**Hand-over after visit: pipeline patrol and mountain rescue service**

They fly small electric multicopters and lose most of the day to charging. They want a six-rotor unmanned aircraft that runs on hydrogen fuel cells and carries two of the cylinders their depot already fills. We would build 30 a year.

**What it must do**
- Carry 13 kg of camera or rescue gear. Their boxes are up to 180 mm deep and hang on four M6 screws at 120 × 180 mm.
- Weigh about 100 kg at take-off, with that load.
- Hover for 90 minutes on one fill without the load.
- Keep thrust of at least 1.6 times its weight for gusts.
- If the fuel cells stop, stay up for three more minutes to land.
- Land at 1 m/s on rough ground, and work in rain.

**What it must fit**
- Cylinders: 20 litres, 35 MPa, 210 mm across, 750 mm long, neck M18 × 1.5, 7.4 kg filled. One person changes both in two minutes, without tools.
- Take-off from a pad 4 m square.
- Travel in a van with 2.5 × 1.5 × 1.8 m of load space, propellers on. Two people make it ready by hand, with no loose parts to drop in the grass.

**Their workshop**
They have a saw, a lathe, a milling machine and a TIG set. Arms will hit trees, and they want to repair them there.

**Safety**
Ground crew need one button that cuts power and gas.

**Price**
They accept that fuel cells, cylinders and motors cost what they cost. The rest of the airframe, meaning all the parts we make, should stay under 15,000 dollars an aircraft. Processes and suppliers are ours to choose.

# The design

## What the air and the ground ask for

The budget is 87 kg for the aircraft and 13 kg for the load. A metal airframe may come out about 10 kg heavier, so I size for 110 kg.

- **Hover:** 110 × 9.81 / 6 = 180 N a rotor.
- **Gusts:** I take 330 N a rotor, at 17 N m and 2,850 rpm.
- **Arm root:** 330 N × 0.85 m = 280 N m at the fold.
- **Landing:** soles that give 10 mm at 1 m/s peak near 1² / 0.01 = 100 m/s². With gravity, that is about 3 kN a leg.

## Six large propellers on a 4 m pad

The motors stand on a 1,200 mm radius, so neighbours are also 1,200 mm apart. I want 1,200 mm propellers, since hover power falls as diameter grows. In one plane their tips would touch. Alternate motors therefore hang under their arms, which puts the two sets of discs about 325 mm apart in height. The span over the tips is 3.6 m.

## Main choices

| Question | Taken | Alternative | Why it loses |
|---|---|---|---|
| Packing into the van | Front and rear arms fold up, side arms fold along the body | All six fold up | Laid level, the side propellers run into the front and rear ones at the same height, so each has to be set at its own angle |
| Rotor planes | Alternately above and below | All above, 1,100 mm propellers | About 9% more hover power |
| Fold joint | Hinge pin, closed by a threaded sleeve | Pin and latch only | On the side arms thrust pries at the 15.8 mm tongue: 280 / 0.0158 = 17.7 kN |
| Fuel cells | Two 8 kW stacks | One of 16 kW | One fault takes all the fuel cell power |
| Cylinders | Low, one each side | On top of the hub | Front and rear arms fold into that space, and 8 kg must be lifted over it |
| Structure | Aluminium | Carbon tube and plate | Lighter, but their workshop can't remake it, and it strains the price |

The side arms leave the hub at 22° to the cross axis instead of pointing at its middle. This puts their folds 251 mm from the centre line instead of 303, so the folded aircraft is narrower.

## An arm that folds and stays stiff

The tube is 50 × 1.2 mm 7075-T6. At the socket's mouth it sees 330 × 0.74 = 244 N m on a section modulus of 2,190 mm³, or 111 MPa. The tip bends 11 mm; a 40 mm tube of the same wall would bend 23 mm.

At the fold, a 72 mm sleeve screws onto the hub's stub and draws the arm's socket against it by a 45° cone. Full thrust pulls it with 280 / 0.031 = 9.0 kN. Five turns of M65 × 2 offer π × 64 × 0.95 × 5 = 955 mm², so the flanks bear 9.5 MPa. Hand tightening doesn't preload the joint that far, so it gapes under thrust. How far, and what that does to the thread's fatigue, must be worked out, and its stiffness needs a test.

A leaf spring rises behind the closed sleeve. To fold, a thumb presses it down, and the sleeve unscrews and slides 45 mm in all. Nothing comes off. Folded, the two rear side arms snap into forks on the hub, and an index plunger holds each of the others.

## Hub

Two 3 mm plates, 64 mm apart inside, clamp six root blocks. An arm's moment at its block is 330 × 0.912 = 301 N m; across plates 67 mm apart at their middles that is a couple of 4.5 kN.

## Motors

Each propeller is driven directly. Hover with the load takes 9.3 N m against 10 rated, and full thrust 17 against 20 peak. The 7% left in hover rests on estimates, so the windings' heat must be measured there; if it is too high, a stronger motor is needed. Two 6003 bearings carry the shaft. The lower one is held both ways, because upright motors are pulled and hanging ones pushed; its static rating of about 3 kN is far above 330 N. In hover, an upright motor's 180 N of thrust and its wave washer's 60 N count as 1.7 × 240 = 408 N, and its dynamic rating of 6 kN gives (6,000 / 408)³ × 10⁶ / (2,100 × 60) = 25,000 hours.

## Power and air

Hover with the load needs 6 × 9.3 N m × 220 rad/s / 0.87 = 14.1 kW, plus 0.7 kW for fans. The stacks give 15.5 kW behind their converters. That is only 5% more than an estimate, so a loaded hover has to show that the battery doesn't drain; otherwise weight must go or the stacks must grow. A 24-cell, 12 Ah battery covers take-off, gusts and failures.

Air enters high in each casing, passes filter and cells, and leaves through six fans in the floor. They move 0.26 m³/s, which carries off 7 kW with a rise of 7,000 / (0.26 × 1.13 × 1,005) = 24 K. Six spring packs of 1,600 N press the 250 × 76 mm cells with 0.5 MPa. The casings hang from the hub on rubber rings.

## Cylinders changed by hand

Each saddle reaches 30° past the cylinder's lowest point, so the cylinder rests there before anything is fastened. A hinged cage of two straps closes over it with two toggle latches. Rubber stops on the legs face both domes. Self-sealing couplings join the hoses.

## Materials and processes at 30 a year

| Pieces | Material | Process | What it asks of the shape |
|---|---|---|---|
| Arm tubes | 7075-T6 | Sawn, drilled | Straight, bonded and pinned |
| Stubs, sockets, sleeves | 7075-T6 | Turned, milled | Fits on one axis |
| Hub plates | 7075-T6 | Laser-cut | Flat |
| Root blocks, motor saddles | 6061-T6 | Milled | Corners with cutter radii |
| Motor bases, bells | 6061-T6 | Turned, milled | Bearing and stator seats concentric |
| Motor shafts | 42CrMo4 | Turned | All seats in one chucking |
| Skid loops | 6061-T6 | Bent soft, welded, aged | 55 mm bend radius |
| Tank saddles | 6061-T6 | Laser-cut, tapped | 12 mm plate |
| Casings | 5052-H32 | Laser-cut, folded | 1.5 mm sheet |
| Payload frame | 6063-T6; posts 6061-T6, tabs 5052-H32 | Sawn, turned, laser-cut, welded | Square tube, vented |
| Covers, forks, plunger brackets | PA12 | Sintered | No draft; steel sleeves under the screws of forks and brackets |

The price decides the last row: a mould for the top cover would make only 30 a year.

Stators, magnet rings, speed controllers, propellers, cell packs, fans, converters, battery, cylinders, valves and latches are bought.

## Leads through a moving joint

Two power leads and a CAN cable run inside each tube and through the hinge's 26 mm bore. Folding draws up to 43 mm out of the tube, so they lie there in waves. A board in the hub gives each arm its own fuse and keyed plug. The stop button opens the battery's contactor, disables the converters and shuts the gas valves.

## Assembly and service

Arms are built complete, clamped in their root blocks and screwed to the lower plate. Leg sockets, converters and stack modules follow, then the distribution board and the upper plate. Battery, payload frame, landing gear and cylinders come next, and propellers last. Filters come out through the casing's side windows, once the two strips over them are unscrewed. A damaged arm leaves its root block by two pinch screws and a locating screw, once its plug is drawn.

## Check against the brief

| Target | Verdict |
|---|---|
| 13 kg, box 180 mm deep | Screws met: four M6 posts at 120 × 180 mm. Room met on level ground only: the posts end 209 mm up, about 199 in a landing, so on rough ground a stone over 19 mm high can strike the deepest box. The legs must grow by the height of the stones they land among, which the buyer must name, and do so below the cylinders, which are only 80 mm up; the van leaves 0.25 m. Frame strength to be tested: if its tabs act as hinges, I estimate that rails with a 1.5 mm wall would see 75 MPa in a landing, where welded they bear 65. Their wall is therefore 3 mm, for 75 × 637 mm³ / 1,013 mm³ = 47 MPa and 0.4 kg more |
| 100 kg at take-off | Missed: about 110 kg by estimate, the cost of aluminium. Will the buyer accept that? |
| 90 minutes | Missed: 40 litres hold 0.96 kg, of which I count on 0.90; 0.90 × 33.3 kWh/kg × 0.5 = 15 kWh; at 12.3 kW that is 73 minutes, and 61 with the load, with the battery kept in reserve. Is that enough for the buyer, or is a third cylinder wanted in the load's place, on its four screws? At about 10 kg with valve and cradle, hover would take 14.1 × ((97 + 10) / 110)^1.5 + 0.7 = 14.2 kW, and 15 × 1.5 = 22.5 kWh would last 95 minutes, which a flight must confirm; the legs must then grow by a further 30 mm and the cradle's thickness |
| Thrust 1.6 × weight | Met: 1,980 / 1,079 = 1.8 |
| Three minutes without fuel cells | To be tested: 1.07 kWh × 0.8 / 14.1 kW = 3.6 minutes from a full battery, less after long gusts. The flight controller therefore calls for a landing once only 14.1 × 3 / 60 = 0.71 kWh of the usable 0.86 is left |
| 4 m pad | Met: 3.6 m |
| Van | Met: about 2.2 × 1.3 × 1.55 m folded, in 2.5 × 1.5 × 1.8 m |
| Made ready by hand, no loose parts | Missed in part: the folds work by hand and shed nothing, but the propellers need loose holders on the road. These must stay fixed to the arms, clear of the turning blades; how to grip the front and rear propellers, which travel across their arms, has still to be worked out |
| Cylinders in two minutes | To be tested. The model takes their 750 mm over the domes, with the neck 13 mm beyond; the buyer must confirm this, since it places the dome stops |
| 1 m/s landing, rain | Not shown: 3 kN a leg needs all four soles down at once. For rough ground, legs and welds must be worked out on two soles, then drop-tested. Rain needs a spray test with fans and hub board live |
| Arm repair on their machines | Met for the cutting of tube, socket and motor saddle; anodising goes out, and leaf springs and sleeves are spares |
| One stop button | Met with the rotors at rest, missed while they turn: it stands among them, so the pilot's kill switch must then stop the motors and shut the gas. The crew need a radio stop that does all the button does, locked out in flight; a lock that neither fails in the air nor blocks the stop on the ground has still to be worked out. Opening the battery's contactor takes 24 V. If only the low voltage supply gave it, a fault there would leave the crew to draw the battery's plug, so a small converter in the battery feeds the opening coil as well |
| 15,000 dollars | Not costed: quotes for all the parts we make must settle it. Aluminium stock, flat-cut plates and printed covers serve it |

Two more weak spots remain. A bent skid loop needs a tube bender and an ageing oven, which they lack, so we must supply it as a spare. And if the fuel cell controller fails, the battery stays on the bus: good in flight, but on the ground the crew must use the button.

The model that follows still lacks these, all needed before release:

- Changes: longer legs, radio stop, fixed propeller holders
- Sums: uneven landing, gap at the fold, price
- The buyer's answers: height of the stones, weight, hover time, cylinder length

design.py (build123d, millimetres) builds the pieces and their assembly, and ends with product, the parts list, where each made piece names the folder of its shop programs. Its other words: bodies: what moves as one, the first standing still; joins: how the copies of a body hold; joints: a tree, each at 0 in the pose drawn; stops: copies that meet at the end of a range; cables: drawn only; order: each copy with the way it comes from, and how far; show: about six seconds of the product at work; bends: pressed aside as the other moves; limbs: a latch, tab or flap that bends as part of its piece; yearly: how many are made in a year; spec: the ratings, loads, sizes and flows of such a product; drives: what moves each axis; tools: tool points with their payload; balances: it walks, flies, swims or balances. Part 1 of 4:

FILE: design.py
"""Hydrogen hexacopter of the 100 kg class: six folding arms, two air-cooled fuel cell stacks, two 35 MPa cylinders."""
import math
from collections import defaultdict, namedtuple

from build123d import *


# Heights are counted from the middle of the hub. The nose points to -y.
HUB_HEIGHT = 615
MOTOR_CIRCLE = 1200
ARM_LENGTH = 850  # fold to rotor axis
SIDE_SWEEP = 22  # of the four side arms, from the cross axis
DIHEDRAL = 3  # of the arms with upright motors
FOLD_LEAN = 77  # the side arms fold this far from straight toward their propellers
LONG_FOLD, SHORT_FOLD = 112, 96  # the front and the rear arm then lean on their stops by 10 degrees or more
Arm = namedtuple("Arm", "azimuth heading upright clock fold blade")  # blade: where the propeller stands, from the arm
ARMS = {
    1: Arm(-90, -90, True, 0, SHORT_FOLD, 20),
    2: Arm(-30, -SIDE_SWEEP, False, FOLD_LEAN, SHORT_FOLD, 5),
    3: Arm(30, SIDE_SWEEP, True, FOLD_LEAN, LONG_FOLD, 48),
    4: Arm(90, 90, False, 180, LONG_FOLD, -5),
    5: Arm(150, 180 - SIDE_SWEEP, True, -FOLD_LEAN, LONG_FOLD, 65),
    6: Arm(210, 180 + SIDE_SWEEP, False, -FOLD_LEAN, SHORT_FOLD, -65),
}

# Hub
PLATE_T, HUB_GAP = 3, 64
HUB_IN = HUB_GAP / 2
HUB_OUT = HUB_IN + PLATE_T
HUB_QUARTER = [(205, 150), (236, 234), (211, 296), (263, 335), (263, 362), (248, 378), (215, 378), (45, 318)]
HUB_POSTS = [(s * x, y) for s in (-1, 1) for x, y in ((190, -120), (116, 25), (190, 120))]  # they keep the upper plate from buckling
BLOCK_L, BLOCK_W = 60, 76
BLOCK_SETBACK = 62  # middle of the block to the fold
BLOCK_SCREW = (22, 31)
BLOCK_POCKET = (40, 30, 5.5)
SLIT = 3

# Fold: a pinned fork and tongue. A union sleeve screws onto the stub and draws the socket's cone against it, so that the joint faces are pressed shut
TUBE_D, TUBE_WALL = 50, 1.2
PIN_D, PIN_OFFSET, PIN_L = 8, 22, 30
DOWEL_PRESS = 0.03  # by which a dowel's hole is reamed under size
KNUCKLE = 7.5
TONGUE_W, FORK_W = 15.8, 16
NOTCH_DEPTH = 14
SLEEVE_BORE, SLEEVE_D, SLEEVE_NOSE, SLEEVE_TAIL = 62, 72, -27, 35
SPIGOT_D = SLEEVE_BORE - 0.08
SLEEVE_THREAD, SLEEVE_PITCH, THREAD_END = 65, 2, -15
SLEEVE_TRAVEL, CONE_Z = 45, 24  # the sleeve is off its thread after six turns, and slides the rest
UNLOCKED = 360 * SLEEVE_TRAVEL / SLEEVE_PITCH
CABLE_BORE, CABLE_MOUTH, TONGUE_EASE = 26, 28.6, 4  # the edges that the leads bend over are eased
RING_GROOVE = (57.8, 17, 20.4)  # for an O-ring 57 x 2.5, which keeps dirt out and drags on the sleeve
LEAD_IN_L, LEAD_IN_ANGLE, LEAD_IN_ROUND = 2.5, 20, 0.5  # where the ring enters the sleeve's bore (ISO 3601-2); it is fitted with silicone grease
SLEEVE_CORE = 63.1  # within 6H; the thread's crests pass clear over the ring
COLLAR_Z, SOCKET_END = SLEEVE_TAIL + SLEEVE_TRAVEL, 110
COLLAR_W, COLLAR_D, COLLAR_BORE = 14, SLEEVE_D, 56
POST_Z, POST_SEAT = COLLAR_Z + COLLAR_W / 2, COLLAR_D / 2 - 0.5
TUBE_START, TUBE_END = 20, ARM_LENGTH + 34
CATCH_W, CATCH_T, CATCH_ROOT, CATCH_L, CATCH_RISE, CATCH_BEND = 6, 0.8, 12, 40.5, 6, 4  # a leaf that springs up behind the sleeve once that is home
CATCH_TURN, CATCH_FLOOR, CATCH_Z, KEYWAY_W = 45, 26.3, 88, 6.2  # the keyway leaves the leaf room to bow under the opened sleeve
KEPT = {1: -1, 2: -1, 4: 1, 6: 1}  # these arms are held folded by an index plunger in the stop collar, from this side of the hinge
PLUNGER_D, PLUNGER_PIN, PLUNGER_TRAVEL, PLUNGER_THREAD, PLUNGER_GAP, PLUNGER_NUT = 10, 5, 5, 17, 1, 5
KEEPER_T, KEEPER_POST = PLUNGER_THREAD - PLUNGER_NUT, 48

# Arm tip
CLAMP_W, CLAMP_H, CLAMP_T, CLAMP_GAP, CLAMP_SCREW = 74, 29, 10, 0.5, 31
SADDLE_L, SADDLE_H, SADDLE_CLAMP, SADDLE_DOWEL = 64, 38, 25, -27
SADDLE_RELIEF = (36, 28)
ESC_AT, ESC_SIZE, ESC_CLAMP = ARM_LENGTH - 145, (120, 72, 28), 42
GROMMET_D = 20

# Motor, from the top of its saddle
MOTOR_D, MOTOR_PCD, MOTOR_PILOT = 125, 55, 44
SHAFT_D, BEARING_D, BEARING_W = 17, 35, 10  # 6003
SEAT_D, JOURNAL_D = BEARING_D - 0.02, SHAFT_D + 0.01  # N7 and m5; the bearings have C3 play
FLOAT_D, WAVE_H, CIRCLIP_GROOVE, CIRCLIP_T = BEARING_D + 0.02, 1.7, (37, 1.6), 1.5  # the top bearing slides in its seat, on a wave washer; a circlip locates the low one
LOW_BEARING, TOP_BEARING = 6, 34
STATOR_D, STATOR_BORE, STATOR_Z, STATOR_H, SLOTS = 110, 72, 14, 26, 36
AIR_GAP, POLES, RING_BORE = 0.6, 42, 119
BELL_Z, BELL_TOP = TOP_BEARING + BEARING_W, 56
ADAPTER_PCD, PROP_SEAT = 44, 90
PROP_PCD, PROP_SPIGOT, PROP_HUB_H = 23, 10, 22
BLADE = [(20, 42, 16, 0), (70, 58, 14, 20), (150, 92, 11, 20), (250, 96, 9, 14), (400, 76, 6.5, 10), (520, 52, 4, 8), (580, 32, 2.6, 7), (600, 12, 1.5, 7)]  # radius, chord, thickness, pitch angle

# Landing gear and cylinders
GEAR_D, GEAR_WALL, GEAR_BEND = 25, 2, 55
LEG_X, LEG_Y, LEG_TOP, LEG_KNEE = 235, 350, 18, -415
SKID_X, SKID_Y, SKID_Z = 282, 420, -582
LEG_SOCKET_PCD, LEG_BOLT_Z = 41, 0
RAIL_Z, LUG_Z, LUG_T, LUG_REACH = -325, -370, 6, 34
BRACE_D, BRACE_WALL, BRACE_EYE, BRACE_FLAT = 14, 1, 18, 10
CRUSH_D, CRUSH_WALL, CRUSH_END = 10, 1.5, GEAR_D / 2 + 1  # sleeves round the saddles' screws
BRACE_SPAN = 2 * (math.hypot(LEG_X, LEG_Y) - LUG_REACH)
SHOE_Y, RUBBER_W, RUBBER_L, RUBBER_LIP = 320, 40, 25, 9
DOME_STOP_AT, DOME_STOP_R = 27, 31.5  # below the knee; from the leg's axis to the cylinder's dome
TANK_X, TANK_Z, TANK_D, TANK_L, TANK_WALL, NECK_END = 345, -430, 210, 750, 9, 388
CRADLE_Y, CRADLE_T, CRADLE_LIP, CRADLE_HORN = 140, 12, -60, 112  # angles from outboard: the lip lies 30 degrees past the lowest point, so the cylinder rests by itself
LINER_T, LINER_WRAP, LINER_INSET = 6, 128, 2.5
CRADLE_R = TANK_D / 2 + 0.7 * LINER_T  # the foam is squeezed by 30%, and takes up the cylinder's swelling
STRAP_W, STRAP_T, STRAP_TOP, STRAP_LOW, STRAP_TAIL = 25, 2.5, 108, -25, 57
STRINGER_W, STRINGER_TURN, STRINGER_AT = 14, 35, 26.5
CAGE_HINGE, CAGE_OPEN, EYE_T, EYE_GAP = (124, 118), 145, 3, 13  # radius and angle of the hinge; open, the cage leans back on the saddle
LATCH_AT, LATCH_HOOK, LATCH_HOLES, LATCH_OPEN = 50, 25, (-11, -36), 120  # the lever's pivot along the strap's tail; from that pivot
LATCH_T, LATCH_WIRE, LATCH_PIVOT, BAIL_PIVOT = 1.2, 3, (0, 0, 8.4), (-7, 0, 6)
SAFETY_X, SAFETY_W, SAFETY_T, SAFETY_GAP, SAFETY_BARB, SAFETY_PUSH = -18, 8, 0.3, 0.5, 1, 7  # a spring leaf that hooks over the shut lever; a thumb bends it back by so many degrees
LATTICE_EDGE, LATTICE_SCREWS = ((-124, -26), (-73, -125)), (8, 96)

# Power unit: two like modules that face each other
UNIT_Y, MODULE_OFFSET = -45, 204
CASE_W, CASE_L, CASE_TOP, CASE_FLOOR, CASE_FLANGE = 260, 364, -100, -282, 156
SHEET_T, BEND_R = 1.5, 2
END_T, END_H = 16, 106
END_W, END_Z = CASE_W - 2 * SHEET_T, CASE_FLOOR + SHEET_T + END_H / 2
END_IN, END_TOP = CASE_L / 2 - END_T, END_Z + END_H / 2
PACK_W, PACK_H, PACK_Z = 250, 76, -224
FOIL_T, INSULATOR_T = 1, 3  # the insulator gives 3 mm of creepage from a live collector to the metal, at every hole and edge
PACK_END = FOIL_T + INSULATOR_T
PACK_L = 2 * (END_IN - PACK_END)
RODS = [(x, z) for x in (-120, 0, 120) for z in (-28, 28)]
PORTS = [(100, 12), (-100, -12)]  # hydrogen in, purge out
ROD_HOLE, ROD_SLEEVE_IN, PORT_RING, PROBE_L = 6.2, 3.5, (10, 5), 150  # the rods' sleeves reach this far into both end plates
SPRING_D, SPRING_H, SPRING_WELL = 12.5, 22.2, 11
PACK_SLOT, SLOT_SHIFT, SPACER_H = 5, -1, 2  # the port plate floats on spacers in slots, since cell packs differ in length, swell and settle
SEAL_W, SEAL_T, SEAL_Z = 16, 5, -198  # foam between pack and casing, squeezed to 3.5
FILTERS = 3
G18, G18_PITCH = 9.728, 0.907  # G1/8
SIDE_SCREWS_Z, PANEL_SCREW_Z = (PACK_Z, -268), -125
FILTER_STRIP_X = 60
TAB_X, TAB_Z = 30, -162
FANS = [(x, y) for x in (-72, 72) for y in (-108, 0, 108)]
FAN_S, FAN_T, FAN_PITCH, FAN_BORE = 92, 38, 82.5, 88
FAN_SCREWS = [(x + s * FAN_PITCH / 2, y + s * FAN_PITCH / 2) for x, y in FANS for s in (-1, 1)]
HANGER_X, HANGER_ROWS = 145, (-56, 159)
HANGERS = [(s * HANGER_X, y) for s in (-1, 1) for y in HANGER_ROWS]
TIE_W, TIE_T, TIE_SCREW, MOUNT_HOLE = 22, 5, (139, 16), 10  # cross ties keep the casing's lips from curling under the hangers
MOUNT_D, MOUNT_T, MOUNT_SQUEEZED = 22, 5, 4.2
PANEL_Y, PANEL_TOP = -CASE_L / 2 - BEND_R - SHEET_T, CASE_TOP - 4
PANEL_WINDOW = (-118, 90, -180, -114)
FRAME_S, FRAME_Z, FRAME_L, FRAME_BARS = 20, -336, 776, (-180, 0, 180)
FRAME_TAB_Y, FRAME_TAB_Z = -20, -268  # the frame hangs close to the payload's posts
CONVERTER_Y, CONVERTER_SIZE, CONVERTER_SCREW = 39, (200, 130, 45), (85, 50)
MANIFOLD_AT, MANIFOLD_SIZE, MANIFOLD_PORTS, MANIFOLD_SCREWS = (20, -212), (80, 30, 21), (-22, 14), ((-34, -9.5), (28, -9.5))
WING_Y, WING_IN, WING_BOTTOM = -135, -138, -287  # back of the two small covers; their side toward the casing
UPPER_BOX, LOWER_BOX = (68, 88, -147), (80, 94, -240)  # width, height, middle
CONTROL_BOARD, CONTROL_HOLES, CONTROL_STANDOFF = 70, 31, 12
LEAK_SIZE, LEAK_SCREWS = (40, 30, 18), [(-14, -9), (14, 9)]  # the hydrogen sensor, under the hub and over the gas valves
PAYLOAD_X, PAYLOAD_BARS, PAYLOAD_DROP, PAYLOAD_D, PAYLOAD_NECK = 60, FRAME_BARS[1:], 60, 14, 10  # four posts reach down past the braces

# Electrics in and on the hub
BUS_BOARD, BUS_T, BUS_SPACER = (150, 170), 2, 8
BUS_TOP = -HUB_IN + BUS_SPACER + BUS_T
BUS_HOLES = [(x, y) for x in (-68, 68) for y in (-78, -27.5, 27.5, 78)]
BUS_SOCKETS = {1: (0, -85, -90), 2: (75, -55, 0), 3: (75, 55, 0), 4: (0, 85, 90), 5: (-75, 55, 180), 6: (-75, -55, 180), "front stack": (75, 0, 0), "rear stack": (40, 85, 90), "supply": (-40, 85, 90)}  # mouth x, y, and where it faces
BUS_TERMINALS = {"plus": (-32, -40, -90), "minus": (-25, 0, 180)}
LEAD_CLIPS = {"plus": (-32, -108, 90), "minus": (-95, 0, 0), "to contactor": (-62, -305, 90), "from contactor": (-88, -305, 90)}  # x, y, and which way the lead runs
BUS_SIGNALS = {"flight": (28, -70), "fuel cell": (-20, 45)}
BUS_COVER_H, BUS_COVER_GAP, BUS_COVER_WALL, BUS_COVER_EAR = 43, 2, 2, (86, 28)
TOP_Y, TOP_W, TOP_L, TOP_H, TOP_CORNER, TOP_WALL = 20, 215, 300, 165, 35, 2.5
TOP_SCREW = (99, 141)
BATTERY, PAD_T, PAD_SQUEEZED = (160, 230, 94), 4, 3
DECK_POSTS = [(-85, 0), (85, 0), *[(x, y) for x in (-50, 50) for y in (-120, 120)]]
DECK_POST_H, DECK_T = BATTERY[2] + 2 * PAD_SQUEEZED, 2
DECK_UNITS = {"Flight controller": (0, -20, 50, 90, 26), "Radio": (-58, -20, 44, 70, 18)}  # x, y, width, length, height
BATTERY_PLUG, BATTERY_BOSS = (-60, 110), 20  # along the battery, above the hub's middle; the boss brings the plug's grip and latch outside the cover
MAST_Y, MAST_H, MAST_PCD = 65, 104, 22
SUPPLY_AT, SUPPLY_SCREW = (-70, 215), (28, 22)
STOP_AT = (62, 215)
AERIALS, WHIP_AT, AERIAL_STUD = [(-150, -165), (150, -165)], (15, -235), 12
FORK_Y, FORK_T, FORK_FOOT, LIMITER_D = -250, 16, 6, 7
BUMPER_D, BUMPER_H, BUMPER_OUT, BUMPER_PRESS = 12, 10, 15, 2.6  # the catch in a fork's lower jaw
CLINCH_HOLE, KEY_HOLE = 5.4, 6

# ---------------------------------------------------------------- holes and outlines

UP, DOWN = (0, 0, 1), (0, 0, -1)
BASE = (Align.CENTER, Align.CENTER, Align.MIN)
HANG = (Align.CENTER, Align.CENTER, Align.MAX)
PITCH = {3: 0.5, 4: 0.7, 5: 0.8, 6: 1, 8: 1.25, G18: G18_PITCH}
CORE = {3: 2.5, 4: 3.3, 5: 4.2, 6: 5, 8: 6.8, G18: 8.8}
Bore = namedtuple("Bore", "kind d depth at along blind", defaults=(DOWN, False))  # kind: drill, tap, ream or flat (a counterbore)


def toward(origin, way, x=None):
    """A place whose z points along way."""
    return Location(Plane(origin, x_dir=x, z_dir=way))


def polar(r, angle, z=0):
    return (r * math.cos(math.radians(angle)), r * math.sin(math.radians(angle)), z)


def circle_of(pcd, count, z=0, start=45):
    return [polar(pcd / 2, start + 360 * k / count, z) for k in range(count)]


def corners(x, y, z=0):
    return [(sx * x, sy * y, z) for sx in (-1, 1) for sy in (-1, 1)]


def bore(holes):
    """Cuts holes into the part being built. A blind thread has three pitches of core hole under it."""
    sizes = defaultdict(list)
    for h in holes:
        place = toward(h.at, h.along)
        sizes[h.d, h.depth].append(place)
        if h.kind == "tap" and h.blind:
            sizes[CORE[h.d], h.depth + 3 * PITCH[h.d]].append(place)
    for (d, depth), places in sizes.items():
        with Locations(places):
            Cylinder(d / 2, depth, align=BASE, mode=Mode.SUBTRACT)


def chamfered(profile):
    """The corners (r, z) of a turned profile that is given as (diameter, z) or (diameter, z, chamfer)."""
    points, out = [Vector(p[0] / 2, p[1]) for p in profile], []
    for k, p in enumerate(points):
        c = profile[k][2] if len(profile[k]) > 2 else 0
        ends = [p + (q - p).normalized() * c for q in (points[k - 1], points[(k + 1) % len(points)])] if c else [p]
        out += [(round(e.X, 4), round(e.Y, 4)) for e in ends]
    return out


def turned(profile):
    """Revolves a profile about z into the part being built."""
    with BuildSketch(Plane.XZ) as half:
        Polygon(*chamfered(profile), align=None)
    revolve(half.sketch, Axis.Z)


def plain(profile, holes=()):
    """A turned piece with its holes."""
    with BuildPart() as part:
        turned(profile)
        bore(holes)
    return part.part


def ring(outer, inner, height, chamfer=0):
    return [(inner, 0, chamfer), (outer, 0, chamfer), (outer, height, chamfer), (inner, height, chamfer)]


def bent_section(points, plane=Plane.XZ):
    """The section of a bent sheet, from the corners of its middle line."""
    with BuildSketch(plane) as section:
        with BuildLine():
            FilletPolyline(*points, radius=BEND_R + SHEET_T / 2)
        trace(line_width=SHEET_T)
    return section.sketch


def cut_out(plane, depth, *windows):
    """Cuts windows (x, y, width, height, corner radius) into the part being built, to both sides of a plane."""
    with BuildSketch(plane) as outline:
        for x, y, w, h, r in windows:
            with Locations((x, y)):
                RectangleRounded(w, h, r)
    extrude(outline.sketch, depth, both=True, mode=Mode.SUBTRACT)


# ---------------------------------------------------------------- where the arms stand

HUB = Pos(0, 0, HUB_HEIGHT)
AXIAL = toward((0, 0, 0), (1, 0, 0), UP)  # a turned piece on an arm: its z runs outward, its x along the arm's z


def root_of(n):
    """The middle of arm n's root block, in the hub."""
    return Pos(polar(MOTOR_CIRCLE, ARMS[n].azimuth)) * Rot(0, 0, ARMS[n].heading) * Pos(-ARM_LENGTH - BLOCK_SETBACK, 0, 0)


def arm_of(n):
    """Arm n at its fold: x runs outward and z toward the propeller."""
    return root_of(n) * Rot(0, -DIHEDRAL * ARMS[n].upright, 0) * Pos(BLOCK_SETBACK, 0, 0) * Rot(0 if ARMS[n].upright else 180, 0, 0)


def fold_of(n):
    """Arm n's hinge: z runs outward, the pin lies along y, and the arm folds toward x."""
    return arm_of(n) * Rot(ARMS[n].clock, 0, 0) * AXIAL


def folded(n):
    """Arm n's hinge as it stands with the arm folded."""
    return fold_of(n) * Pos(PIN_OFFSET, 0, 0) * Rot(0, ARMS[n].fold, 0) * Pos(-PIN_OFFSET, 0, 0)


def spot(place, *point):
    return (place * Pos(*point)).position


def way_of(place, *way):
    return spot(place, *way) - place.position


def turn_in_fold(n, place, *way):
    """The angle about the hinge's z at which a direction lies."""
    v = way_of(fold_of(n).inverse() * place, *way)
    return round(math.degrees(math.atan2(v.Y, v.X))) % 360


MODULES = [Pos(0, UNIT_Y - MODULE_OFFSET, 0), Pos(0, UNIT_Y + MODULE_OFFSET, 0) * Rot(0, 0, 180)]
CONVERTERS = [Pos(spot(m, 0, CONVERTER_Y, -HUB_OUT)) for m in MODULES]
LEGS = corners(LEG_X, LEG_Y)
MOUNTS = [spot(m, x, y, 0) for m in MODULES for x, y in HANGERS]

# ---------------------------------------------------------------- hub

BLOCK_SCREWS = [spot(root_of(n), *p) for n in ARMS for p in corners(*BLOCK_SCREW)]
LEG_SCREWS = [Vector(leg) + Vector(p) for leg in LEGS for p in circle_of(LEG_SOCKET_PCD, 3, start=90)]
SHARED_HOLES = [(5.5, p) for p in [*BLOCK_SCREWS, *LEG_SCREWS, *map(Vector, HUB_POSTS)]]
SIDE_WINDOW, SIDE_WINDOW_X, UPPER_WINDOW_Y, LOWER_WINDOW_Y = (56, 84, 10), 152, 52, 66
DECK_WINDOW, DECK_WINDOW_Y = (84, 20, 6), TOP_Y - 136


def hub_plate(holes, windows):
    half = [*[(x, -y) for x, y in HUB_QUARTER[::-1]], *HUB_QUARTER]
    with BuildPart() as plate:
        with BuildSketch() as outline:
            Polygon(*half, *[(-x, -y) for x, y in half], align=None)
            fillet(outline.vertices(), 8)
            for d, p in [*SHARED_HOLES, *holes]:
                with Locations((p.X, p.Y)):
                    Circle(d / 2, mode=Mode.SUBTRACT)
        extrude(amount=PLATE_T)
        cut_out(Plane.XY, PLATE_T, *windows)
    return plate.part


def make_lower_plate():
    holes = [*[(GEAR_D + 1, Vector(p)) for p in LEGS], *[(5.5, p) for p in MOUNTS], *[(5.5, spot(c, *p)) for c in CONVERTERS for p in corners(*CONVERTER_SCREW)],
             *[(4.5, Vector(p[:2])) for p in (*LEAD_CLIPS.values(), *BUS_HOLES)], *[(4.5, Vector(x, UNIT_Y + y)) for x, y in LEAK_SCREWS], *[(CLINCH_HOLE, Vector(p)) for p in corners(*BUS_COVER_EAR)]]
    windows = [*[(s * SIDE_WINDOW_X, *w) for s in (-1, 1) for w in ((LOWER_WINDOW_Y, *SIDE_WINDOW), (-46, 56, 52, 10))], (0, -195, 130, 90, 12), (0, 155, 120, 110, 12), *[(x, 265, 64, 84, 10) for x in (-88, 88)]]
    return hub_plate(holes, windows)


def make_upper_plate():
    holes = [(22.3, Vector(STOP_AT)), *[(4.5, Vector(x, TOP_Y + y)) for x, y in DECK_POSTS], *[(4.5, Vector(SUPPLY_AT) + Vector(p)) for p in corners(*SUPPLY_SCREW)],
             *[(CLINCH_HOLE, Vector(x, TOP_Y + y)) for x, y, _ in corners(*TOP_SCREW)], *[(6.4, Vector(p)) for p in (*AERIALS, WHIP_AT)]]
    holes += [(KEY_HOLE, spot(root_of(n), x, y, 0)) for n in ARMS for x, y in PINCH]  # a key reaches the pinch screws, and those hangers that lie under no window
    holes += [(KEY_HOLE, p) for p in MOUNTS if abs(abs(p.Y) - UPPER_WINDOW_Y) > SIDE_WINDOW[1] / 2]
    windows = [*[(x, y, *SIDE_WINDOW) for x, y, _ in corners(SIDE_WINDOW_X, UPPER_WINDOW_Y)], (0, DECK_WINDOW_Y, *DECK_WINDOW), *[(0, TOP_Y + y, 120, 84, 12) for y in (-52, 52)], *[(x, y, 70, 50, 10) for x, y, _ in corners(92, 285)]]
    return hub_plate(holes, windows)


PINCH = [(x, BLOCK_SCREW[1] + 0.5) for x in (-8, 8)]
PINCH_SEAT = 14
BLOCK_HOLES = [
    *[Bore("tap", 5, 12, (x, y, s * HUB_IN), (0, 0, -s), True) for x, y, _ in corners(*BLOCK_SCREW) for s in (1, -1)],
    *[Bore("flat", 9.5, HUB_IN - PINCH_SEAT, (x, y, HUB_IN), DOWN, True) for x, y in PINCH],
    *[Bore("drill", 5.5, PINCH_SEAT - 1, (x, y, PINCH_SEAT), DOWN, True) for x, y in PINCH],
    *[Bore("tap", 5, 14, (x, y, 0), DOWN, True) for x, y in PINCH],
    Bore("tap", 6, 9, (0, BLOCK_POCKET[2] - BLOCK_W / 2, 0), (0, 1, 0)),
]
BLOCK_SEAT, BLOCK_SEAT_D = 26, 56.5
BLOCK_BORE = [(0, -BLOCK_L), (TUBE_D, -BLOCK_L), (TUBE_D, BLOCK_SEAT, 0.5), (BLOCK_SEAT_D, BLOCK_SEAT), (BLOCK_SEAT_D, BLOCK_L), (0, BLOCK_L)]


def root_block(rise):
    """A slit clamp between the hub plates that holds a hinge stub"""
    with BuildPart() as block:
        Box(BLOCK_L, BLOCK_W, HUB_GAP)
        add(Rot(0, -rise, 0) * AXIAL * plain(BLOCK_BORE), mode=Mode.SUBTRACT)
        with Locations((0, BLOCK_W / 2, 0)):
            Box(BLOCK_L, BLOCK_W / 2, SLIT, mode=Mode.SUBTRACT)
        cut_out(Plane.XZ.offset(BLOCK_W / 2), BLOCK_POCKET[2], (0, 0, *BLOCK_POCKET[:2], 6))
        bore(BLOCK_HOLES)
    return block.part


def make_level_root_block():
    return root_block(0)


def make_rising_root_block():
    return root_block(DIHEDRAL)


LEG_FLANGE, LEG_WAIST, LEG_WAIST_Z = 52, 34, 22
LEG_SOCKET = [(GEAR_D + 0.2, -HUB_IN, 1), (LEG_FLANGE, -HUB_IN, 0.5), (LEG_FLANGE, -LEG_WAIST_Z), (LEG_WAIST, -LEG_WAIST_Z), (LEG_WAIST, LEG_WAIST_Z), (LEG_FLANGE, LEG_WAIST_Z), (LEG_FLANGE, HUB_IN, 0.5),
              (20, HUB_IN, 0.5), (20, LEG_TOP), (GEAR_D + 0.2, LEG_TOP)]
LEG_SOCKET_HOLES = [*[Bore("tap", 5, 10, (x, y, s * HUB_IN), (0, 0, -s)) for x, y, _ in circle_of(LEG_SOCKET_PCD, 3, start=90) for s in (1, -1)], Bore("drill", 6.2, LEG_WAIST, (LEG_WAIST / 2, 0, LEG_BOLT_Z), (-1, 0, 0))]


def make_leg_socket():
    with BuildPart() as socket:
        turned(LEG_SOCKET)
        bore(LEG_SOCKET_HOLES)
    return socket.part


def fork_seat(n):
    """Where folded arm n passes its fork: x points back along its swing, and z along its tube."""
    hinge = folded(n)
    along = way_of(hinge, *UP)
    return toward(hinge.position + along * ((FORK_Y - hinge.position.Y) / along.Y), along, way_of(hinge, -1, 0, 0))


def bumper_of(n):
    """The floor of the recess for a fork's bumper, over which the tube snaps in."""
    seat = fork_seat(n)
    up, along = max((way_of(seat, 0, s, 0) for s in (-1, 1)), key=lambda v: v.Z), way_of(seat, *UP)
    middle = spot(seat, BUMPER_OUT, 0, 0) - up * (TUBE_D / 2 - BUMPER_PRESS + BUMPER_H * 2 / 3)
    return toward(middle + along * ((FORK_Y - middle.Y) / along.Y) - up * (BUMPER_H / 3), up, way_of(seat, 1, 0, 0))


def fork(n):
    """The open fork on the hub's shoulder in which rear arm n lies when it is folded forward; its foot shares two screws of the root block under it."""
    side, seat = 1 if n == 3 else -1, fork_seat(n)
    x, z = abs(seat.position.X), seat.position.Z
    outline = [(170, HUB_OUT + FORK_FOOT), (170, HUB_OUT + 1), (218, HUB_OUT + 1), (222, z - 58), (x - 20, z - 38), (x + 32, z - 38), (x + 32, z - 27), (x + 10, z - 20), (x + 14, z + 22), (x + 14, z + 34), (x - 16, z + 35), (x - 34, z + 16)]
    foot = root_of(2 if n == 3 else 6) * Pos(-BLOCK_SCREW[0], 0, HUB_OUT)
    with BuildPart() as part:
        with BuildSketch(Plane.XZ.offset(-FORK_Y)) as blade:
            Polygon(*[(side * u, v) for u, v in outline][::side], align=None)
            fillet(blade.vertices().filter_by(lambda v: v.Y > z - 60), 4)
        extrude(amount=FORK_T / 2, both=True)
        with BuildSketch(Plane(seat)):
            with Locations((TUBE_D / 2, 0)):
                SlotCenterToCenter(TUBE_D, TUBE_D + 0.6)
        extrude(amount=30, both=True, mode=Mode.SUBTRACT)
        with BuildSketch(Plane(foot)):
            SlotCenterToCenter(2 * BLOCK_SCREW[1], 18, rotation=90)
            with Locations((22, 0)):
                RectangleRounded(56, 40, 6)
        extrude(amount=FORK_FOOT)
        bore([Bore("drill", LIMITER_D + 0.2, FORK_FOOT, spot(foot, 0, y, FORK_FOOT)) for y in (-BLOCK_SCREW[1], BLOCK_SCREW[1])])
        with Locations(bumper_of(n)):
            Cylinder(BUMPER_D / 2 + 0.1, BUMPER_H, align=BASE, mode=Mode.SUBTRACT)
    return part.part


def make_right_fork():
    return fork(3)


def make_left_fork():
    return fork(5)


def plunger_of(n):
    """The seat of the plunger that holds arm n folded; z points away from the arm."""
    return folded(n) * toward((0, KEPT[n] * (COLLAR_D / 2 + PLUNGER_GAP + PLUNGER_THREAD), POST_Z), (0, KEPT[n], 0), UP)


def keeper_foot(n):
    """Between two screws of arm n's root block, on the hub plate: z points away from the plate, and y toward the plunger."""
    root, top = root_of(n), 1 if plunger_of(n).position.Z > 0 else -1
    side = math.copysign(1, (root.inverse() * plunger_of(n)).position.Y)
    return root * toward((0, side * BLOCK_SCREW[1], top * HUB_OUT), (0, 0, top), (side * top, 0, 0))


KEEPER_SCREWS = [(s * BLOCK_SCREW[0], 0) for s in (-1, 1)]


def keeper(n):
    """The bracket of arm n's plunger: a web rises beside the front and the rear arm, and one reaches out from a post under a side arm."""
    foot, seat, upright = keeper_foot(n), plunger_of(n), not ARMS[n].clock % 180
    web = seat.inverse() * foot
    with BuildPart() as part:
        with BuildSketch(Plane(foot)):
            with Locations(*KEEPER_SCREWS):
                Circle(8)
            with Locations(*([(x, 17) for x, _ in KEEPER_SCREWS] if upright else [(0, KEEPER_POST - BLOCK_SCREW[1])])):
                Circle(8 if upright else 15)
            make_hull()
        extrude(amount=FORK_FOOT)
        heels = [spot(web, x, 0, FORK_FOOT) for x, _ in KEEPER_SCREWS] if upright else [spot(web, 0, KEEPER_POST - BLOCK_SCREW[1], 20)]
        with BuildSketch(Plane(seat)):
            Circle(11)
            with Locations(*[(p.X, p.Y) for p in heels]):
                Circle(5 if upright else 11)
            make_hull()
        extrude(amount=-KEEPER_T)
        if not upright:
            with Locations(foot * Pos(0, KEEPER_POST - BLOCK_SCREW[1], 0)):
                Cylinder(13, (foot.inverse() * seat * Pos(heels[0].X, heels[0].Y, 0)).position.Z + 3, align=BASE)
        bore([*[Bore("drill", LIMITER_D + 0.2, FORK_FOOT, spot(foot, x, y, 0), way_of(foot, *UP)) for x, y in KEEPER_SCREWS], Bore("drill", PLUNGER_D + 0.3, KEEPER_T, seat.position, way_of(seat, *DOWN))])
        bore([Bore("drill", KEY_HOLE, FORK_FOOT, spot(foot, x, y - BLOCK_SCREW[1], 0), way_of(foot, *UP)) for x, y in PINCH if n == 1])
    return part.part


def make_front_keeper():
    return keeper(1)


def make_rear_keeper():
    return keeper(4)


def make_right_keeper():
    return keeper(2)


def make_left_keeper():
    return keeper(6)


def make_plunger_body():
    with BuildPart() as body:
        turned([(0, -PLUNGER_THREAD), (PLUNGER_D, -PLUNGER_THREAD, 0.6), (PLUNGER_D, 0), (0, 0)])
        with BuildSketch():
            RegularPolygon(6.5, 6, major_radius=False)
        extrude(amount=6)
        Cylinder(PLUNGER_PIN / 2 + 0.03, 4 * PLUNGER_THREAD, mode=Mode.SUBTRACT)
    return body.part


def make_plunger_pin():
    tip = -PLUNGER_THREAD - PLUNGER_TRAVEL
    return plain([(0, tip), (PLUNGER_PIN, tip, 0.4), (PLUNGER_PIN, 6.3), (13, 6.3), (13, 13), (21, 18), (21, 22), (14, 26), (0, 26)])


# ---------------------------------------------------------------- fold

STUB_END, STUB_BORE = -90, 44
STUB_GROMMET = [(16, STUB_END - 3, 1), (48, STUB_END - 3, 1), (48, STUB_END), (STUB_BORE + 0.6, STUB_END), (STUB_BORE + 0.6, STUB_END + 8, 1), (40, STUB_END + 8), (40, STUB_END + 1), (16, STUB_END + 1, 1)]
MOUTH_DEPTH = (CABLE_MOUTH - CABLE_BORE) / 2
STUB = [(STUB_BORE, STUB_END, 0.5), (TUBE_D - 0.04, STUB_END, 1), (TUBE_D - 0.04, BLOCK_SEAT - BLOCK_SETBACK), (56, BLOCK_SEAT - BLOCK_SETBACK), (56, SLEEVE_NOSE), (SLEEVE_THREAD, SLEEVE_NOSE, 1), (SLEEVE_THREAD, THREAD_END, 1),
        (SPIGOT_D, THREAD_END), (SPIGOT_D, KNUCKLE, 3.5), (CABLE_MOUTH, KNUCKLE), (CABLE_MOUTH, 0), (CABLE_BORE, -MOUTH_DEPTH), (CABLE_BORE, -26), (STUB_BORE, -38)]
PIN_BORE = Bore("ream", PIN_D - DOWEL_PRESS, PIN_L, (PIN_OFFSET, PIN_L / 2, 0), (0, -1, 0))
CHEEK_DEPTH, CHEEK_X, FORK_X = 6, 12, 5


def fork_depth(fold):
    """How deep the fork is cut for the tongue's back to land on its edge at the end of the fold."""
    return round((SPIGOT_D / 2 - PIN_OFFSET) * math.tan(math.radians(fold / 2)), 1)


def stub_holes(fold):
    """Seats for the block's locating screw, one for each way that such a stub is turned."""
    turns = sorted({turn_in_fold(n, root_of(n), 0, -1, 0) for n, arm in ARMS.items() if arm.fold == fold})
    return [Bore("drill", 6.2, 7, polar(TUBE_D / 2, a, -BLOCK_SETBACK), polar(-1, a)) for a in turns]


def stub(fold):
    with BuildPart() as part:
        turned(STUB)
        with BuildSketch():  # all but the two lugs is taken down to the joint face
            Circle(SLEEVE_D / 2)
            with Locations((PIN_OFFSET - KNUCKLE, 0)):
                Rectangle(30, PIN_L, align=(Align.MIN, Align.CENTER), mode=Mode.SUBTRACT)
        extrude(amount=KNUCKLE, mode=Mode.SUBTRACT)
        cut_out(Plane.XY, fork_depth(fold), (FORK_X + 20, 0, 40, FORK_W, 4.5))
        cut_out(Plane.XY, CHEEK_DEPTH, *[(CHEEK_X + 15, s * (PIN_L / 2 + 15), 30, 30, 4.5) for s in (-1, 1)])
        bore([PIN_BORE, *stub_holes(fold)])
    return part.part


def make_long_fold_stub():
    return stub(LONG_FOLD)


def make_short_fold_stub():
    return stub(SHORT_FOLD)


def on_cone(d):
    """A point of the 45 degree cone on which the sleeve seats."""
    return d, CONE_Z + (SPIGOT_D - d) / 2


BARREL_D = COLLAR_BORE - 0.06
ARM_SOCKET = [(CABLE_MOUTH, -KNUCKLE), (SPIGOT_D, -KNUCKLE, 3.5), (SPIGOT_D, RING_GROOVE[1]), RING_GROOVE[:2], RING_GROOVE[::2], (SPIGOT_D, RING_GROOVE[2]), on_cone(SPIGOT_D), on_cone(BARREL_D), (BARREL_D, SOCKET_END, 0.5),
              (TUBE_D + 0.2, SOCKET_END, 0.8), (TUBE_D + 0.2, TUBE_START), (CABLE_BORE, TUBE_START, 1.5), (CABLE_BORE, MOUTH_DEPTH), (CABLE_MOUTH, 0)]
KEYWAY = (SLEEVE_TAIL, CATCH_Z)  # the middles of its round ends
BUSH_BORE = Bore("ream", 10, TONGUE_W, (PIN_OFFSET, TONGUE_W / 2, 0), (0, -1, 0))
POST_SEATS = [Bore("drill", 6.2, 4, polar(COLLAR_BORE / 2, a, POST_Z), polar(-1, a)) for a in sorted({turn_in_fold(n, arm_of(n), *DOWN) for n in ARMS})]
NOTCH_X = 4


def make_arm_socket():
    with BuildPart() as socket:
        turned(ARM_SOCKET)
        with BuildSketch():  # all but the tongue is taken down to the joint face
            Circle(SLEEVE_D / 2)
            with Locations((PIN_OFFSET - KNUCKLE, 0)):
                Rectangle(30, TONGUE_W, align=(Align.MIN, Align.CENTER), mode=Mode.SUBTRACT)
        extrude(amount=-KNUCKLE, mode=Mode.SUBTRACT)
        cut_out(Plane.XY, NOTCH_DEPTH, *[(NOTCH_X + 20, s * (TONGUE_W / 2 + 20), 40, 40, 4.2) for s in (-1, 1)])
        with Locations(Pos(PIN_OFFSET - KNUCKLE, 0, -KNUCKLE) * Rot(0, 45, 0)):
            Box(TONGUE_EASE * math.sqrt(2), TONGUE_W + 2, TONGUE_EASE * math.sqrt(2), mode=Mode.SUBTRACT)
        with BuildSketch(Plane(polar(CATCH_FLOOR, CATCH_TURN, sum(KEYWAY) / 2), x_dir=UP, z_dir=polar(1, CATCH_TURN))):
            SlotCenterToCenter(KEYWAY[1] - KEYWAY[0], KEYWAY_W)
        extrude(amount=3, mode=Mode.SUBTRACT)
        bore([BUSH_BORE, *POST_SEATS])
    return socket.part


THREAD_RELIEF = (SLEEVE_THREAD + 0.4, THREAD_END + 1, THREAD_END + 5)
LEAD_IN = [(SLEEVE_BORE, THREAD_RELIEF[2] + LEAD_IN_L), (SLEEVE_BORE + 2 * LEAD_IN_L * math.tan(math.radians(LEAD_IN_ANGLE)), THREAD_RELIEF[2])]
LOCK_SLEEVE = [(SLEEVE_THREAD, SLEEVE_NOSE), (SLEEVE_D, SLEEVE_NOSE, 1), (SLEEVE_D, 16), (66, 30), (66, SLEEVE_TAIL, 0.5), (COLLAR_BORE + 0.1, SLEEVE_TAIL, 0.5), on_cone(COLLAR_BORE + 0.1), on_cone(SLEEVE_BORE),
               *LEAD_IN, THREAD_RELIEF[::2], THREAD_RELIEF[:2], (SLEEVE_THREAD, THREAD_RELIEF[1])]
FLUTES, FLUTE_D, FLUTE_DEPTH, FLUTE_START = 12, 14, 1.2, -12


def make_lock_sleeve():
    with BuildPart() as sleeve:
        turned(LOCK_SLEEVE)
        rims = sleeve.edges().filter_by(GeomType.CIRCLE)
        fillet([rims.sort_by_distance((d / 2, 0, z))[0] for d, z in LEAD_IN], LEAD_IN_ROUND)
        with BuildSketch(Plane.XY.offset(FLUTE_START)):
            with PolarLocations((SLEEVE_D + FLUTE_D) / 2 - FLUTE_DEPTH, FLUTES):
                Circle(FLUTE_D / 2)
        extrude(amount=SLEEVE_TAIL - FLUTE_START, mode=Mode.SUBTRACT)
    return sleeve.part


def make_sleeve_catch():
    """Bonded into the socket's keyway; epoxy fills the room between its root and the collar. Its tip bars the sleeve's way back until a thumb presses it down"""
    run, rise, _ = polar(CATCH_L, CATCH_RISE)
    with BuildPart() as leaf:
        with BuildSketch(Plane.XZ):
            with BuildLine():
                FilletPolyline((0, CATCH_T / 2), (CATCH_ROOT, CATCH_T / 2), (CATCH_ROOT + run, CATCH_T / 2 + rise), radius=CATCH_BEND + CATCH_T / 2)
            trace(line_width=CATCH_T)
        extrude(amount=CATCH_W / 2, both=True)
    return leaf.part


STOP_COLLAR = ring(COLLAR_D, COLLAR_BORE, COLLAR_W, 0.5)
COLLAR_HOLES = [Bore("flat", 11, COLLAR_D / 2 - POST_SEAT, (COLLAR_D / 2, 0, COLLAR_W / 2), (-1, 0, 0), True), Bore("tap", 6, 8, (POST_SEAT, 0, COLLAR_W / 2), (-1, 0, 0))]
INDEX_TURNS = sorted({(ARMS[n].clock + 180 + 90 * side) % 360 for n, side in KEPT.items()})
INDEX_HOLES = [Bore("drill", PLUNGER_PIN + 1, PLUNGER_TRAVEL, polar(COLLAR_D / 2, a, COLLAR_W / 2), polar(-1, a), True) for a in INDEX_TURNS]


def make_stop_collar():
    with BuildPart() as collar:
        turned(STOP_COLLAR)
        bore(COLLAR_HOLES + INDEX_HOLES)
    return collar.part


POST_D, POST_H, POST_RELIEF, POST_SLOT = 10, 31, 4.6, (1.5, 2.5)
POST_THREAD, POST_TIP = (-9.2, -1.6), -14
ARM_POST = [(0, POST_TIP), (4.8, POST_TIP, 0.5), (4.8, POST_THREAD[0]), (6, POST_THREAD[0] + 0.6), (6, POST_THREAD[1]), (POST_RELIEF, POST_THREAD[1]), (POST_RELIEF, 0), (POST_D, 0), (POST_D, POST_H, 1), (0, POST_H)]


def make_arm_post():
    """Screwed into the collar; its tip pins collar, socket and tube together."""
    with BuildPart() as post:
        turned(ARM_POST)
        with Locations((0, 0, POST_H)):
            Box(12, *POST_SLOT, align=HANG, mode=Mode.SUBTRACT)
    return post.part


# ---------------------------------------------------------------- arm

TUBE_HOLES = [Bore("drill", 5, 3, (-TUBE_D / 2, 0, POST_Z), (1, 0, 0)), Bore("drill", GROMMET_D, 5, (TUBE_D / 2, 0, ESC_AT), (-1, 0, 0)), Bore("drill", 6.2, 3, (TUBE_D / 2, 0, ARM_LENGTH + SADDLE_DOWEL), (-1, 0, 0))]


def tube(d, wall, start, end, holes=()):
    with BuildPart() as part:
        with BuildSketch(Plane.XY.offset(start)):
            Circle(d / 2)
            Circle(d / 2 - wall, mode=Mode.SUBTRACT)
        extrude(amount=end - start)
        bore(holes)
    return part.part


def make_arm_tube():
    return tube(TUBE_D, TUBE_WALL, TUBE_START, TUBE_END, TUBE_HOLES)


def make_tube_plug():
    seat = TUBE_D - 2 * TUBE_WALL - 0.2
    with BuildPart() as plug:
        turned([(seat - 4, -14), (seat, -14, 0.8), (seat, 0), (TUBE_D, 0), (TUBE_D, 3, 1), (0, 3), (0, 0.5), (seat - 4, 0.5)])
    return plug.part


CLAMP_HOLES = [Bore("drill", 5.5, CLAMP_H - CLAMP_GAP, (x, CLAMP_H, 0), (0, -1, 0)) for x in (-CLAMP_SCREW, CLAMP_SCREW)]


def make_clamp_half():
    with BuildPart() as clamp:
        with BuildSketch() as outline:
            with Locations((0, CLAMP_GAP)):
                Rectangle(CLAMP_W, CLAMP_H - CLAMP_GAP, align=(Align.CENTER, Align.MIN))
            fillet(outline.vertices(), 1.5)
            Circle(TUBE_D / 2, mode=Mode.SUBTRACT)
        extrude(amount=CLAMP_T / 2, both=True)
        bore(CLAMP_HOLES)
    return clamp.part


MOTOR_SCREW_SEAT, PILOT_DEPTH = SADDLE_H - 6, 2.5
SADDLE_HOLES = [
    *[Bore("flat", 11, MOTOR_SCREW_SEAT - CLAMP_GAP, p, UP, True) for p in circle_of(MOTOR_PCD, 4, CLAMP_GAP)],
    *[Bore("tap", 5, 15, p, UP, True) for p in corners(SADDLE_CLAMP, CLAMP_SCREW, CLAMP_GAP)],
    *[Bore("drill", 6.6, 6, p) for p in circle_of(MOTOR_PCD, 4, SADDLE_H)],
    Bore("ream", 6 - DOWEL_PRESS, 14, (SADDLE_DOWEL, 0, SADDLE_H)),
]


def make_motor_saddle():
    with BuildPart() as saddle:
        with BuildSketch(Plane.XY.offset(CLAMP_GAP)):
            RectangleRounded(SADDLE_L, CLAMP_W, 3)
        extrude(amount=SADDLE_H - CLAMP_GAP)
        Cylinder(TUBE_D / 2, SADDLE_L, rotation=(0, 90, 0), mode=Mode.SUBTRACT)
        Box(SADDLE_RELIEF[0], CLAMP_W, SADDLE_RELIEF[1], align=BASE, mode=Mode.SUBTRACT)
        with Locations((0, 0, SADDLE_H)):
            Cylinder(MOTOR_PILOT / 2, PILOT_DEPTH, align=HANG, mode=Mode.SUBTRACT)
        bore(SADDLE_HOLES)
    return saddle.part


# ---------------------------------------------------------------- motor

SKIRT_D, SKIRT_Z, SKIRT_TOP, STATOR_TOP = 122, 3, 5.5, STATOR_Z + STATOR_H
BASE_WELL, WELL_FLOOR = (42, 66), 12
MOTOR_BASE = [(SEAT_D, -2, 0.5), (MOTOR_PILOT - 0.06, -2, 0.5), (MOTOR_PILOT - 0.06, 0), (72, 0), (72, SKIRT_Z), (SKIRT_D, SKIRT_Z, 1), (SKIRT_D, SKIRT_TOP, 0.5), (76, SKIRT_TOP), (76, STATOR_Z), (STATOR_BORE - 0.05, STATOR_Z),
              (STATOR_BORE - 0.05, STATOR_TOP, 0.8), (BASE_WELL[0], STATOR_TOP), (BASE_WELL[0], BELL_Z, 0.5), (FLOAT_D, BELL_Z, 0.5), (FLOAT_D, TOP_BEARING - WAVE_H), (28, TOP_BEARING - WAVE_H),
              (28, LOW_BEARING + BEARING_W), (SEAT_D, LOW_BEARING + BEARING_W), (SEAT_D, LOW_BEARING), (CIRCLIP_GROOVE[0], LOW_BEARING), (CIRCLIP_GROOVE[0], LOW_BEARING - CIRCLIP_GROOVE[1]), (SEAT_D, LOW_BEARING - CIRCLIP_GROOVE[1])]
LEAD_NOTCH = (-41, 20)  # where the three phases leave, and how wide
BASE_HOLES = [*[Bore("tap", 6, WELL_FLOOR, p, UP) for p in circle_of(MOTOR_PCD, 4)], *[Bore("drill", 14, SKIRT_TOP - SKIRT_Z, polar(49, a, SKIRT_Z), UP) for a in range(-150, 151, 30)]]


def make_motor_base():
    with BuildPart() as base:
        turned(MOTOR_BASE)
        with BuildSketch(Plane.XY.offset(WELL_FLOOR)):
            Circle(BASE_WELL[1] / 2)
            Circle(BASE_WELL[0] / 2, mode=Mode.SUBTRACT)
        extrude(amount=STATOR_TOP - WELL_FLOOR, mode=Mode.SUBTRACT)
        cut_out(Plane.XY, SKIRT_TOP, (LEAD_NOTCH[0] - 20, 0, 40, LEAD_NOTCH[1], 4.5))
        bore(BASE_HOLES)
    return base.part


SHAFT_END, SHAFT_HEAD = LOW_BEARING + 0.4, (24, 4)

MOTOR_SHAFT = [(0, SHAFT_END), (JOURNAL_D, SHAFT_END, 0.8), (JOURNAL_D, BELL_Z + 0.5), (SHAFT_D + 0.04, BELL_Z + 1), (SHAFT_D + 0.04, BELL_TOP), (SHAFT_HEAD[0] - 0.04, BELL_TOP), (SHAFT_HEAD[0] - 0.04, BELL_TOP + SHAFT_HEAD[1], 0.5), (0, BELL_TOP + SHAFT_HEAD[1])]
SHAFT_HOLE = Bore("tap", 8, 16, (0, 0, SHAFT_END), UP, True)
BEARING_SPACER = ring(22, SHAFT_D + 0.1, TOP_BEARING - LOW_BEARING - BEARING_W, 0.3)
RETAINER_T = 3
SHAFT_RETAINER = ring(22, 8.4, RETAINER_T, 0.3)


def make_motor_shaft():
    return plain(MOTOR_SHAFT, [SHAFT_HOLE])


def make_bearing_spacer():
    return plain(BEARING_SPACER)


def make_shaft_retainer():
    return plain(SHAFT_RETAINER)


def raceway(d):
    return [(d, BEARING_W), (d, BEARING_W / 2 + 1.5), (d + 2, BEARING_W / 2 + 1), (d + 2, BEARING_W / 2 - 1), (d, BEARING_W / 2 - 1.5), (d, 0)]


def make_bearing_outer_ring():
    return plain([(BEARING_D, 0, 0.3), (BEARING_D, BEARING_W, 0.3), *raceway(23)])


def make_bearing_inner_ring():
    return plain([*raceway(22.8)[::-1], (SHAFT_D, BEARING_W), (SHAFT_D, 0)])


def make_wave_washer():
    """Three waves, 3.8 high when free."""
    t, swing = 0.4, (WAVE_H - 0.4) / 2
    rims = [Edge.make_spline([polar(r, a, swing + swing * math.cos(math.radians(3 * a))) for a in range(0, 360, 10)], periodic=True) for r in (14.5, 17.3)]
    with BuildPart() as washer:
        extrude(Face.make_surface_from_curves(*rims), amount=t, dir=UP)
    return washer.part


def make_bore_circlip():
    outer = CIRCLIP_GROOVE[0] / 2
    with BuildPart() as clip:
        with BuildSketch():
            Circle(outer)
            with Locations((0, -0.7)):
                Circle(outer - 2.7, mode=Mode.SUBTRACT)
            with Locations((-5.9, -14.4), (5.9, -14.4)):  # lugs for the pliers
                Circle(2.7)
                Circle(1.25, mode=Mode.SUBTRACT)
            Rectangle(6.8, 2 * outer, align=(Align.CENTER, Align.MAX), mode=Mode.SUBTRACT)
        extrude(amount=CIRCLIP_T)
    return clip.part


BELL_UNDER, BELL_RIM = BELL_Z + 2, BELL_Z + 6
MOTOR_BELL = [(SHAFT_D, BELL_Z, 0.4), (22.4, BELL_Z), (22.4, BELL_UNDER), (RING_BORE - 0.06, BELL_UNDER, 0.5), (RING_BORE - 0.06, BELL_RIM), (MOTOR_D, BELL_RIM), (MOTOR_D, BELL_RIM + 1.5), (MOTOR_D - 4, BELL_RIM + 3), (60, BELL_TOP), (SHAFT_D, BELL_TOP, 0.6)]
BELL_HOLES = [Bore("tap", 5, BELL_TOP - BELL_UNDER, p) for p in circle_of(ADAPTER_PCD, 4, BELL_TOP)]
SPOKES = 6


def bell_windows():
    with BuildSketch() as windows:
        Circle(55)
        Circle(32, mode=Mode.SUBTRACT)
        with PolarLocations(44, SPOKES):
            Rectangle(40, 8, mode=Mode.SUBTRACT)
        fillet(windows.vertices(), 4.5)
    return windows.sketch


def make_motor_bell():
    with BuildPart() as bell:
        turned(MOTOR_BELL)
        extrude(bell_windows(), BELL_TOP, dir=UP, mode=Mode.SUBTRACT)
        bore(BELL_HOLES)
    return bell.part


ADAPTER_FLANGE, ADAPTER_PILOT = BELL_TOP + 5, BELL_TOP + 6
PROP_ADAPTER = [(SHAFT_HEAD[0], BELL_TOP, 0.5), (56, BELL_TOP, 0.5), (56, ADAPTER_FLANGE, 0.5), (34, ADAPTER_FLANGE), (34, PROP_SEAT, 0.5), (PROP_SPIGOT - 0.05, PROP_SEAT), (PROP_SPIGOT - 0.05, PROP_SEAT + 10, 1), (0, PROP_SEAT + 10),
                (0, ADAPTER_PILOT), (SHAFT_HEAD[0], ADAPTER_PILOT)]
ADAPTER_HOLES = [*[Bore("drill", 5.5, 5, p, UP) for p in circle_of(ADAPTER_PCD, 4, BELL_TOP)], *[Bore("tap", 5, 12, p, DOWN, True) for p in circle_of(PROP_PCD, 4, PROP_SEAT, 0)]]
PROP_WASHER_T = 4
PROP_WASHER = ring(42, 8, PROP_WASHER_T, 0.5)
PROP_WASHER_HOLES = [Bore("drill", 5.5, PROP_WASHER_T, p) for p in circle_of(PROP_PCD, 4, PROP_WASHER_T, 0)]


def make_propeller_adapter():
    return plain(PROP_ADAPTER, ADAPTER_HOLES)


def make_propeller_washer():
    return plain(PROP_WASHER, PROP_WASHER_HOLES)


def make_stator():
    """A wound core of 36 teeth, with the block on which its three phases end."""
    with BuildPart() as stator:
        with BuildSketch(Plane.XY.offset(STATOR_Z)):
            Circle(STATOR_D / 2)
            Circle(STATOR_BORE / 2, mode=Mode.SUBTRACT)
            with PolarLocations(STATOR_D / 2, SLOTS, 180 / SLOTS):
                Rectangle(28, 1.6, mode=Mode.SUBTRACT)
        extrude(amount=STATOR_H)
        with Locations((0, 0, STATOR_Z + STATOR_H / 2)):
            with PolarLocations(47, SLOTS):
                Box(11, 5.4, STATOR_H + 9)
        with Locations((-47, 0, SKIRT_Z)):
            Box(8, LEAD_NOTCH[1] - 3, 7, align=BASE)
    return stator.part


def make_magnet_ring():
    with BuildPart() as rotor:
        with Locations((0, 0, STATOR_Z - 4)):
            Cylinder(MOTOR_D / 2, BELL_RIM - STATOR_Z + 4, align=BASE)
            Cylinder(RING_BORE / 2, BELL_RIM - STATOR_Z + 4, align=BASE, mode=Mode.SUBTRACT)
        with BuildSketch(Plane.XY.offset(STATOR_Z)):
            with PolarLocations(STATOR_D / 2 + AIR_GAP, POLES):
                Rectangle(4.5, 7, align=(Align.MIN, Align.CENTER))
        extrude(amount=STATOR_H)
    return rotor.part


def propeller(hand):
    """Two carbon blades that lift toward +z."""
    with BuildPart() as blade:
        for r, chord, thick, pitch in BLADE:
            with BuildSketch(Plane((r, 0, 0), x_dir=(0, math.cos(math.radians(pitch)), hand * math.sin(math.radians(pitch))), z_dir=(1, 0, 0))):
                nose, tail, crest = (hand * 0.42 * chord, 0), (-hand * 0.58 * chord, 0), hand * 0.1 * chord
                with BuildLine():
                    Spline(nose, (crest, 0.6 * thick), tail, tangents=[(0, 1), (-hand, -1.2 * thick / chord)], tangent_scalars=(0.5, 1))
                    Spline(nose, (crest, -0.4 * thick), tail, tangents=[(0, -1), (-hand, 0.6 * thick / chord)], tangent_scalars=(0.5, 1))
                make_face()
        loft()
    with BuildPart() as prop:
        Cylinder(30, PROP_HUB_H)
        with PolarLocations(0, 2):
            add(blade.part)
        with Locations((0, 0, PROP_HUB_H), (0, 0, -PROP_HUB_H)):
            Cylinder(29, PROP_HUB_H, mode=Mode.SUBTRACT)
        bore([Bore("drill", d, PROP_HUB_H, p) for d, p in [(PROP_SPIGOT, (0, 0, PROP_HUB_H / 2)), *[(5.3, p) for p in circle_of(PROP_PCD, 4, PROP_HUB_H / 2, 0)]]])
    return prop.part


ESC_HOLES = [Bore("tap", 5, 9, p, UP, True) for p in corners(ESC_CLAMP, CLAMP_SCREW)]


def make_speed_controller():
    length, width, height = ESC_SIZE
    with BuildPart() as case:
        with BuildSketch():
            RectangleRounded(length, width, 4)
        extrude(amount=height)
        with Locations((6, 0, height)):
            with GridLocations(1, 7, 1, 9):
                Box(length - 12, 4, 9, align=HANG, mode=Mode.SUBTRACT)  # cooling fins
        with Locations((6 - length / 2, 0, height)):
            Cylinder(5, 12, align=BASE)  # position light
        bore(ESC_HOLES)
    return case.part


# ---------------------------------------------------------------- landing gear; the right side is drawn, and the left is the same turned round

SKID_PATH = [(LEG_X, -LEG_Y, LEG_TOP), (LEG_X, -LEG_Y, LEG_KNEE), (SKID_X, -SKID_Y, SKID_Z), (SKID_X, SKID_Y, SKID_Z), (LEG_X, LEG_Y, LEG_KNEE), (LEG_X, LEG_Y, LEG_TOP)]


def cross_hole(d, x, y, z):
    return Bore("drill", d, GEAR_D, (x + GEAR_D / 2, y, z), (-1, 0, 0))


SKID_HOLES = [cross_hole(*h) for s in (-1, 1) for h in ((6.2, LEG_X, s * LEG_Y, LEG_BOLT_Z), (CRUSH_D, SKID_X, s * CRADLE_Y, SKID_Z))]


def make_skid_loop():
    with BuildPart() as loop:
        with BuildLine() as path:
            FilletPolyline(*SKID_PATH, radius=GEAR_BEND)
        with BuildSketch(Plane(SKID_PATH[0], z_dir=DOWN)):
            Circle(GEAR_D / 2)
            Circle(GEAR_D / 2 - GEAR_WALL, mode=Mode.SUBTRACT)
        sweep(path=path.wire())
        bore(SKID_HOLES)
    return loop.part


RAIL_END = LEG_Y - 6
RAIL_COPES = [Bore("drill", GEAR_D, GEAR_D, (0, GEAR_D / 2, s * LEG_Y), (0, -1, 0)) for s in (-1, 1)]
RAIL_HOLES = [cross_hole(CRUSH_D, 0, 0, s * CRADLE_Y) for s in (-1, 1)]


def make_cradle_rail():
    return tube(GEAR_D, GEAR_WALL, -RAIL_END, RAIL_END, RAIL_COPES + RAIL_HOLES)


def make_crush_sleeve():
    """Welded through both walls of a tube, so that a saddle's screw clamps solid metal."""
    return tube(CRUSH_D, CRUSH_WALL, -CRUSH_END, CRUSH_END)
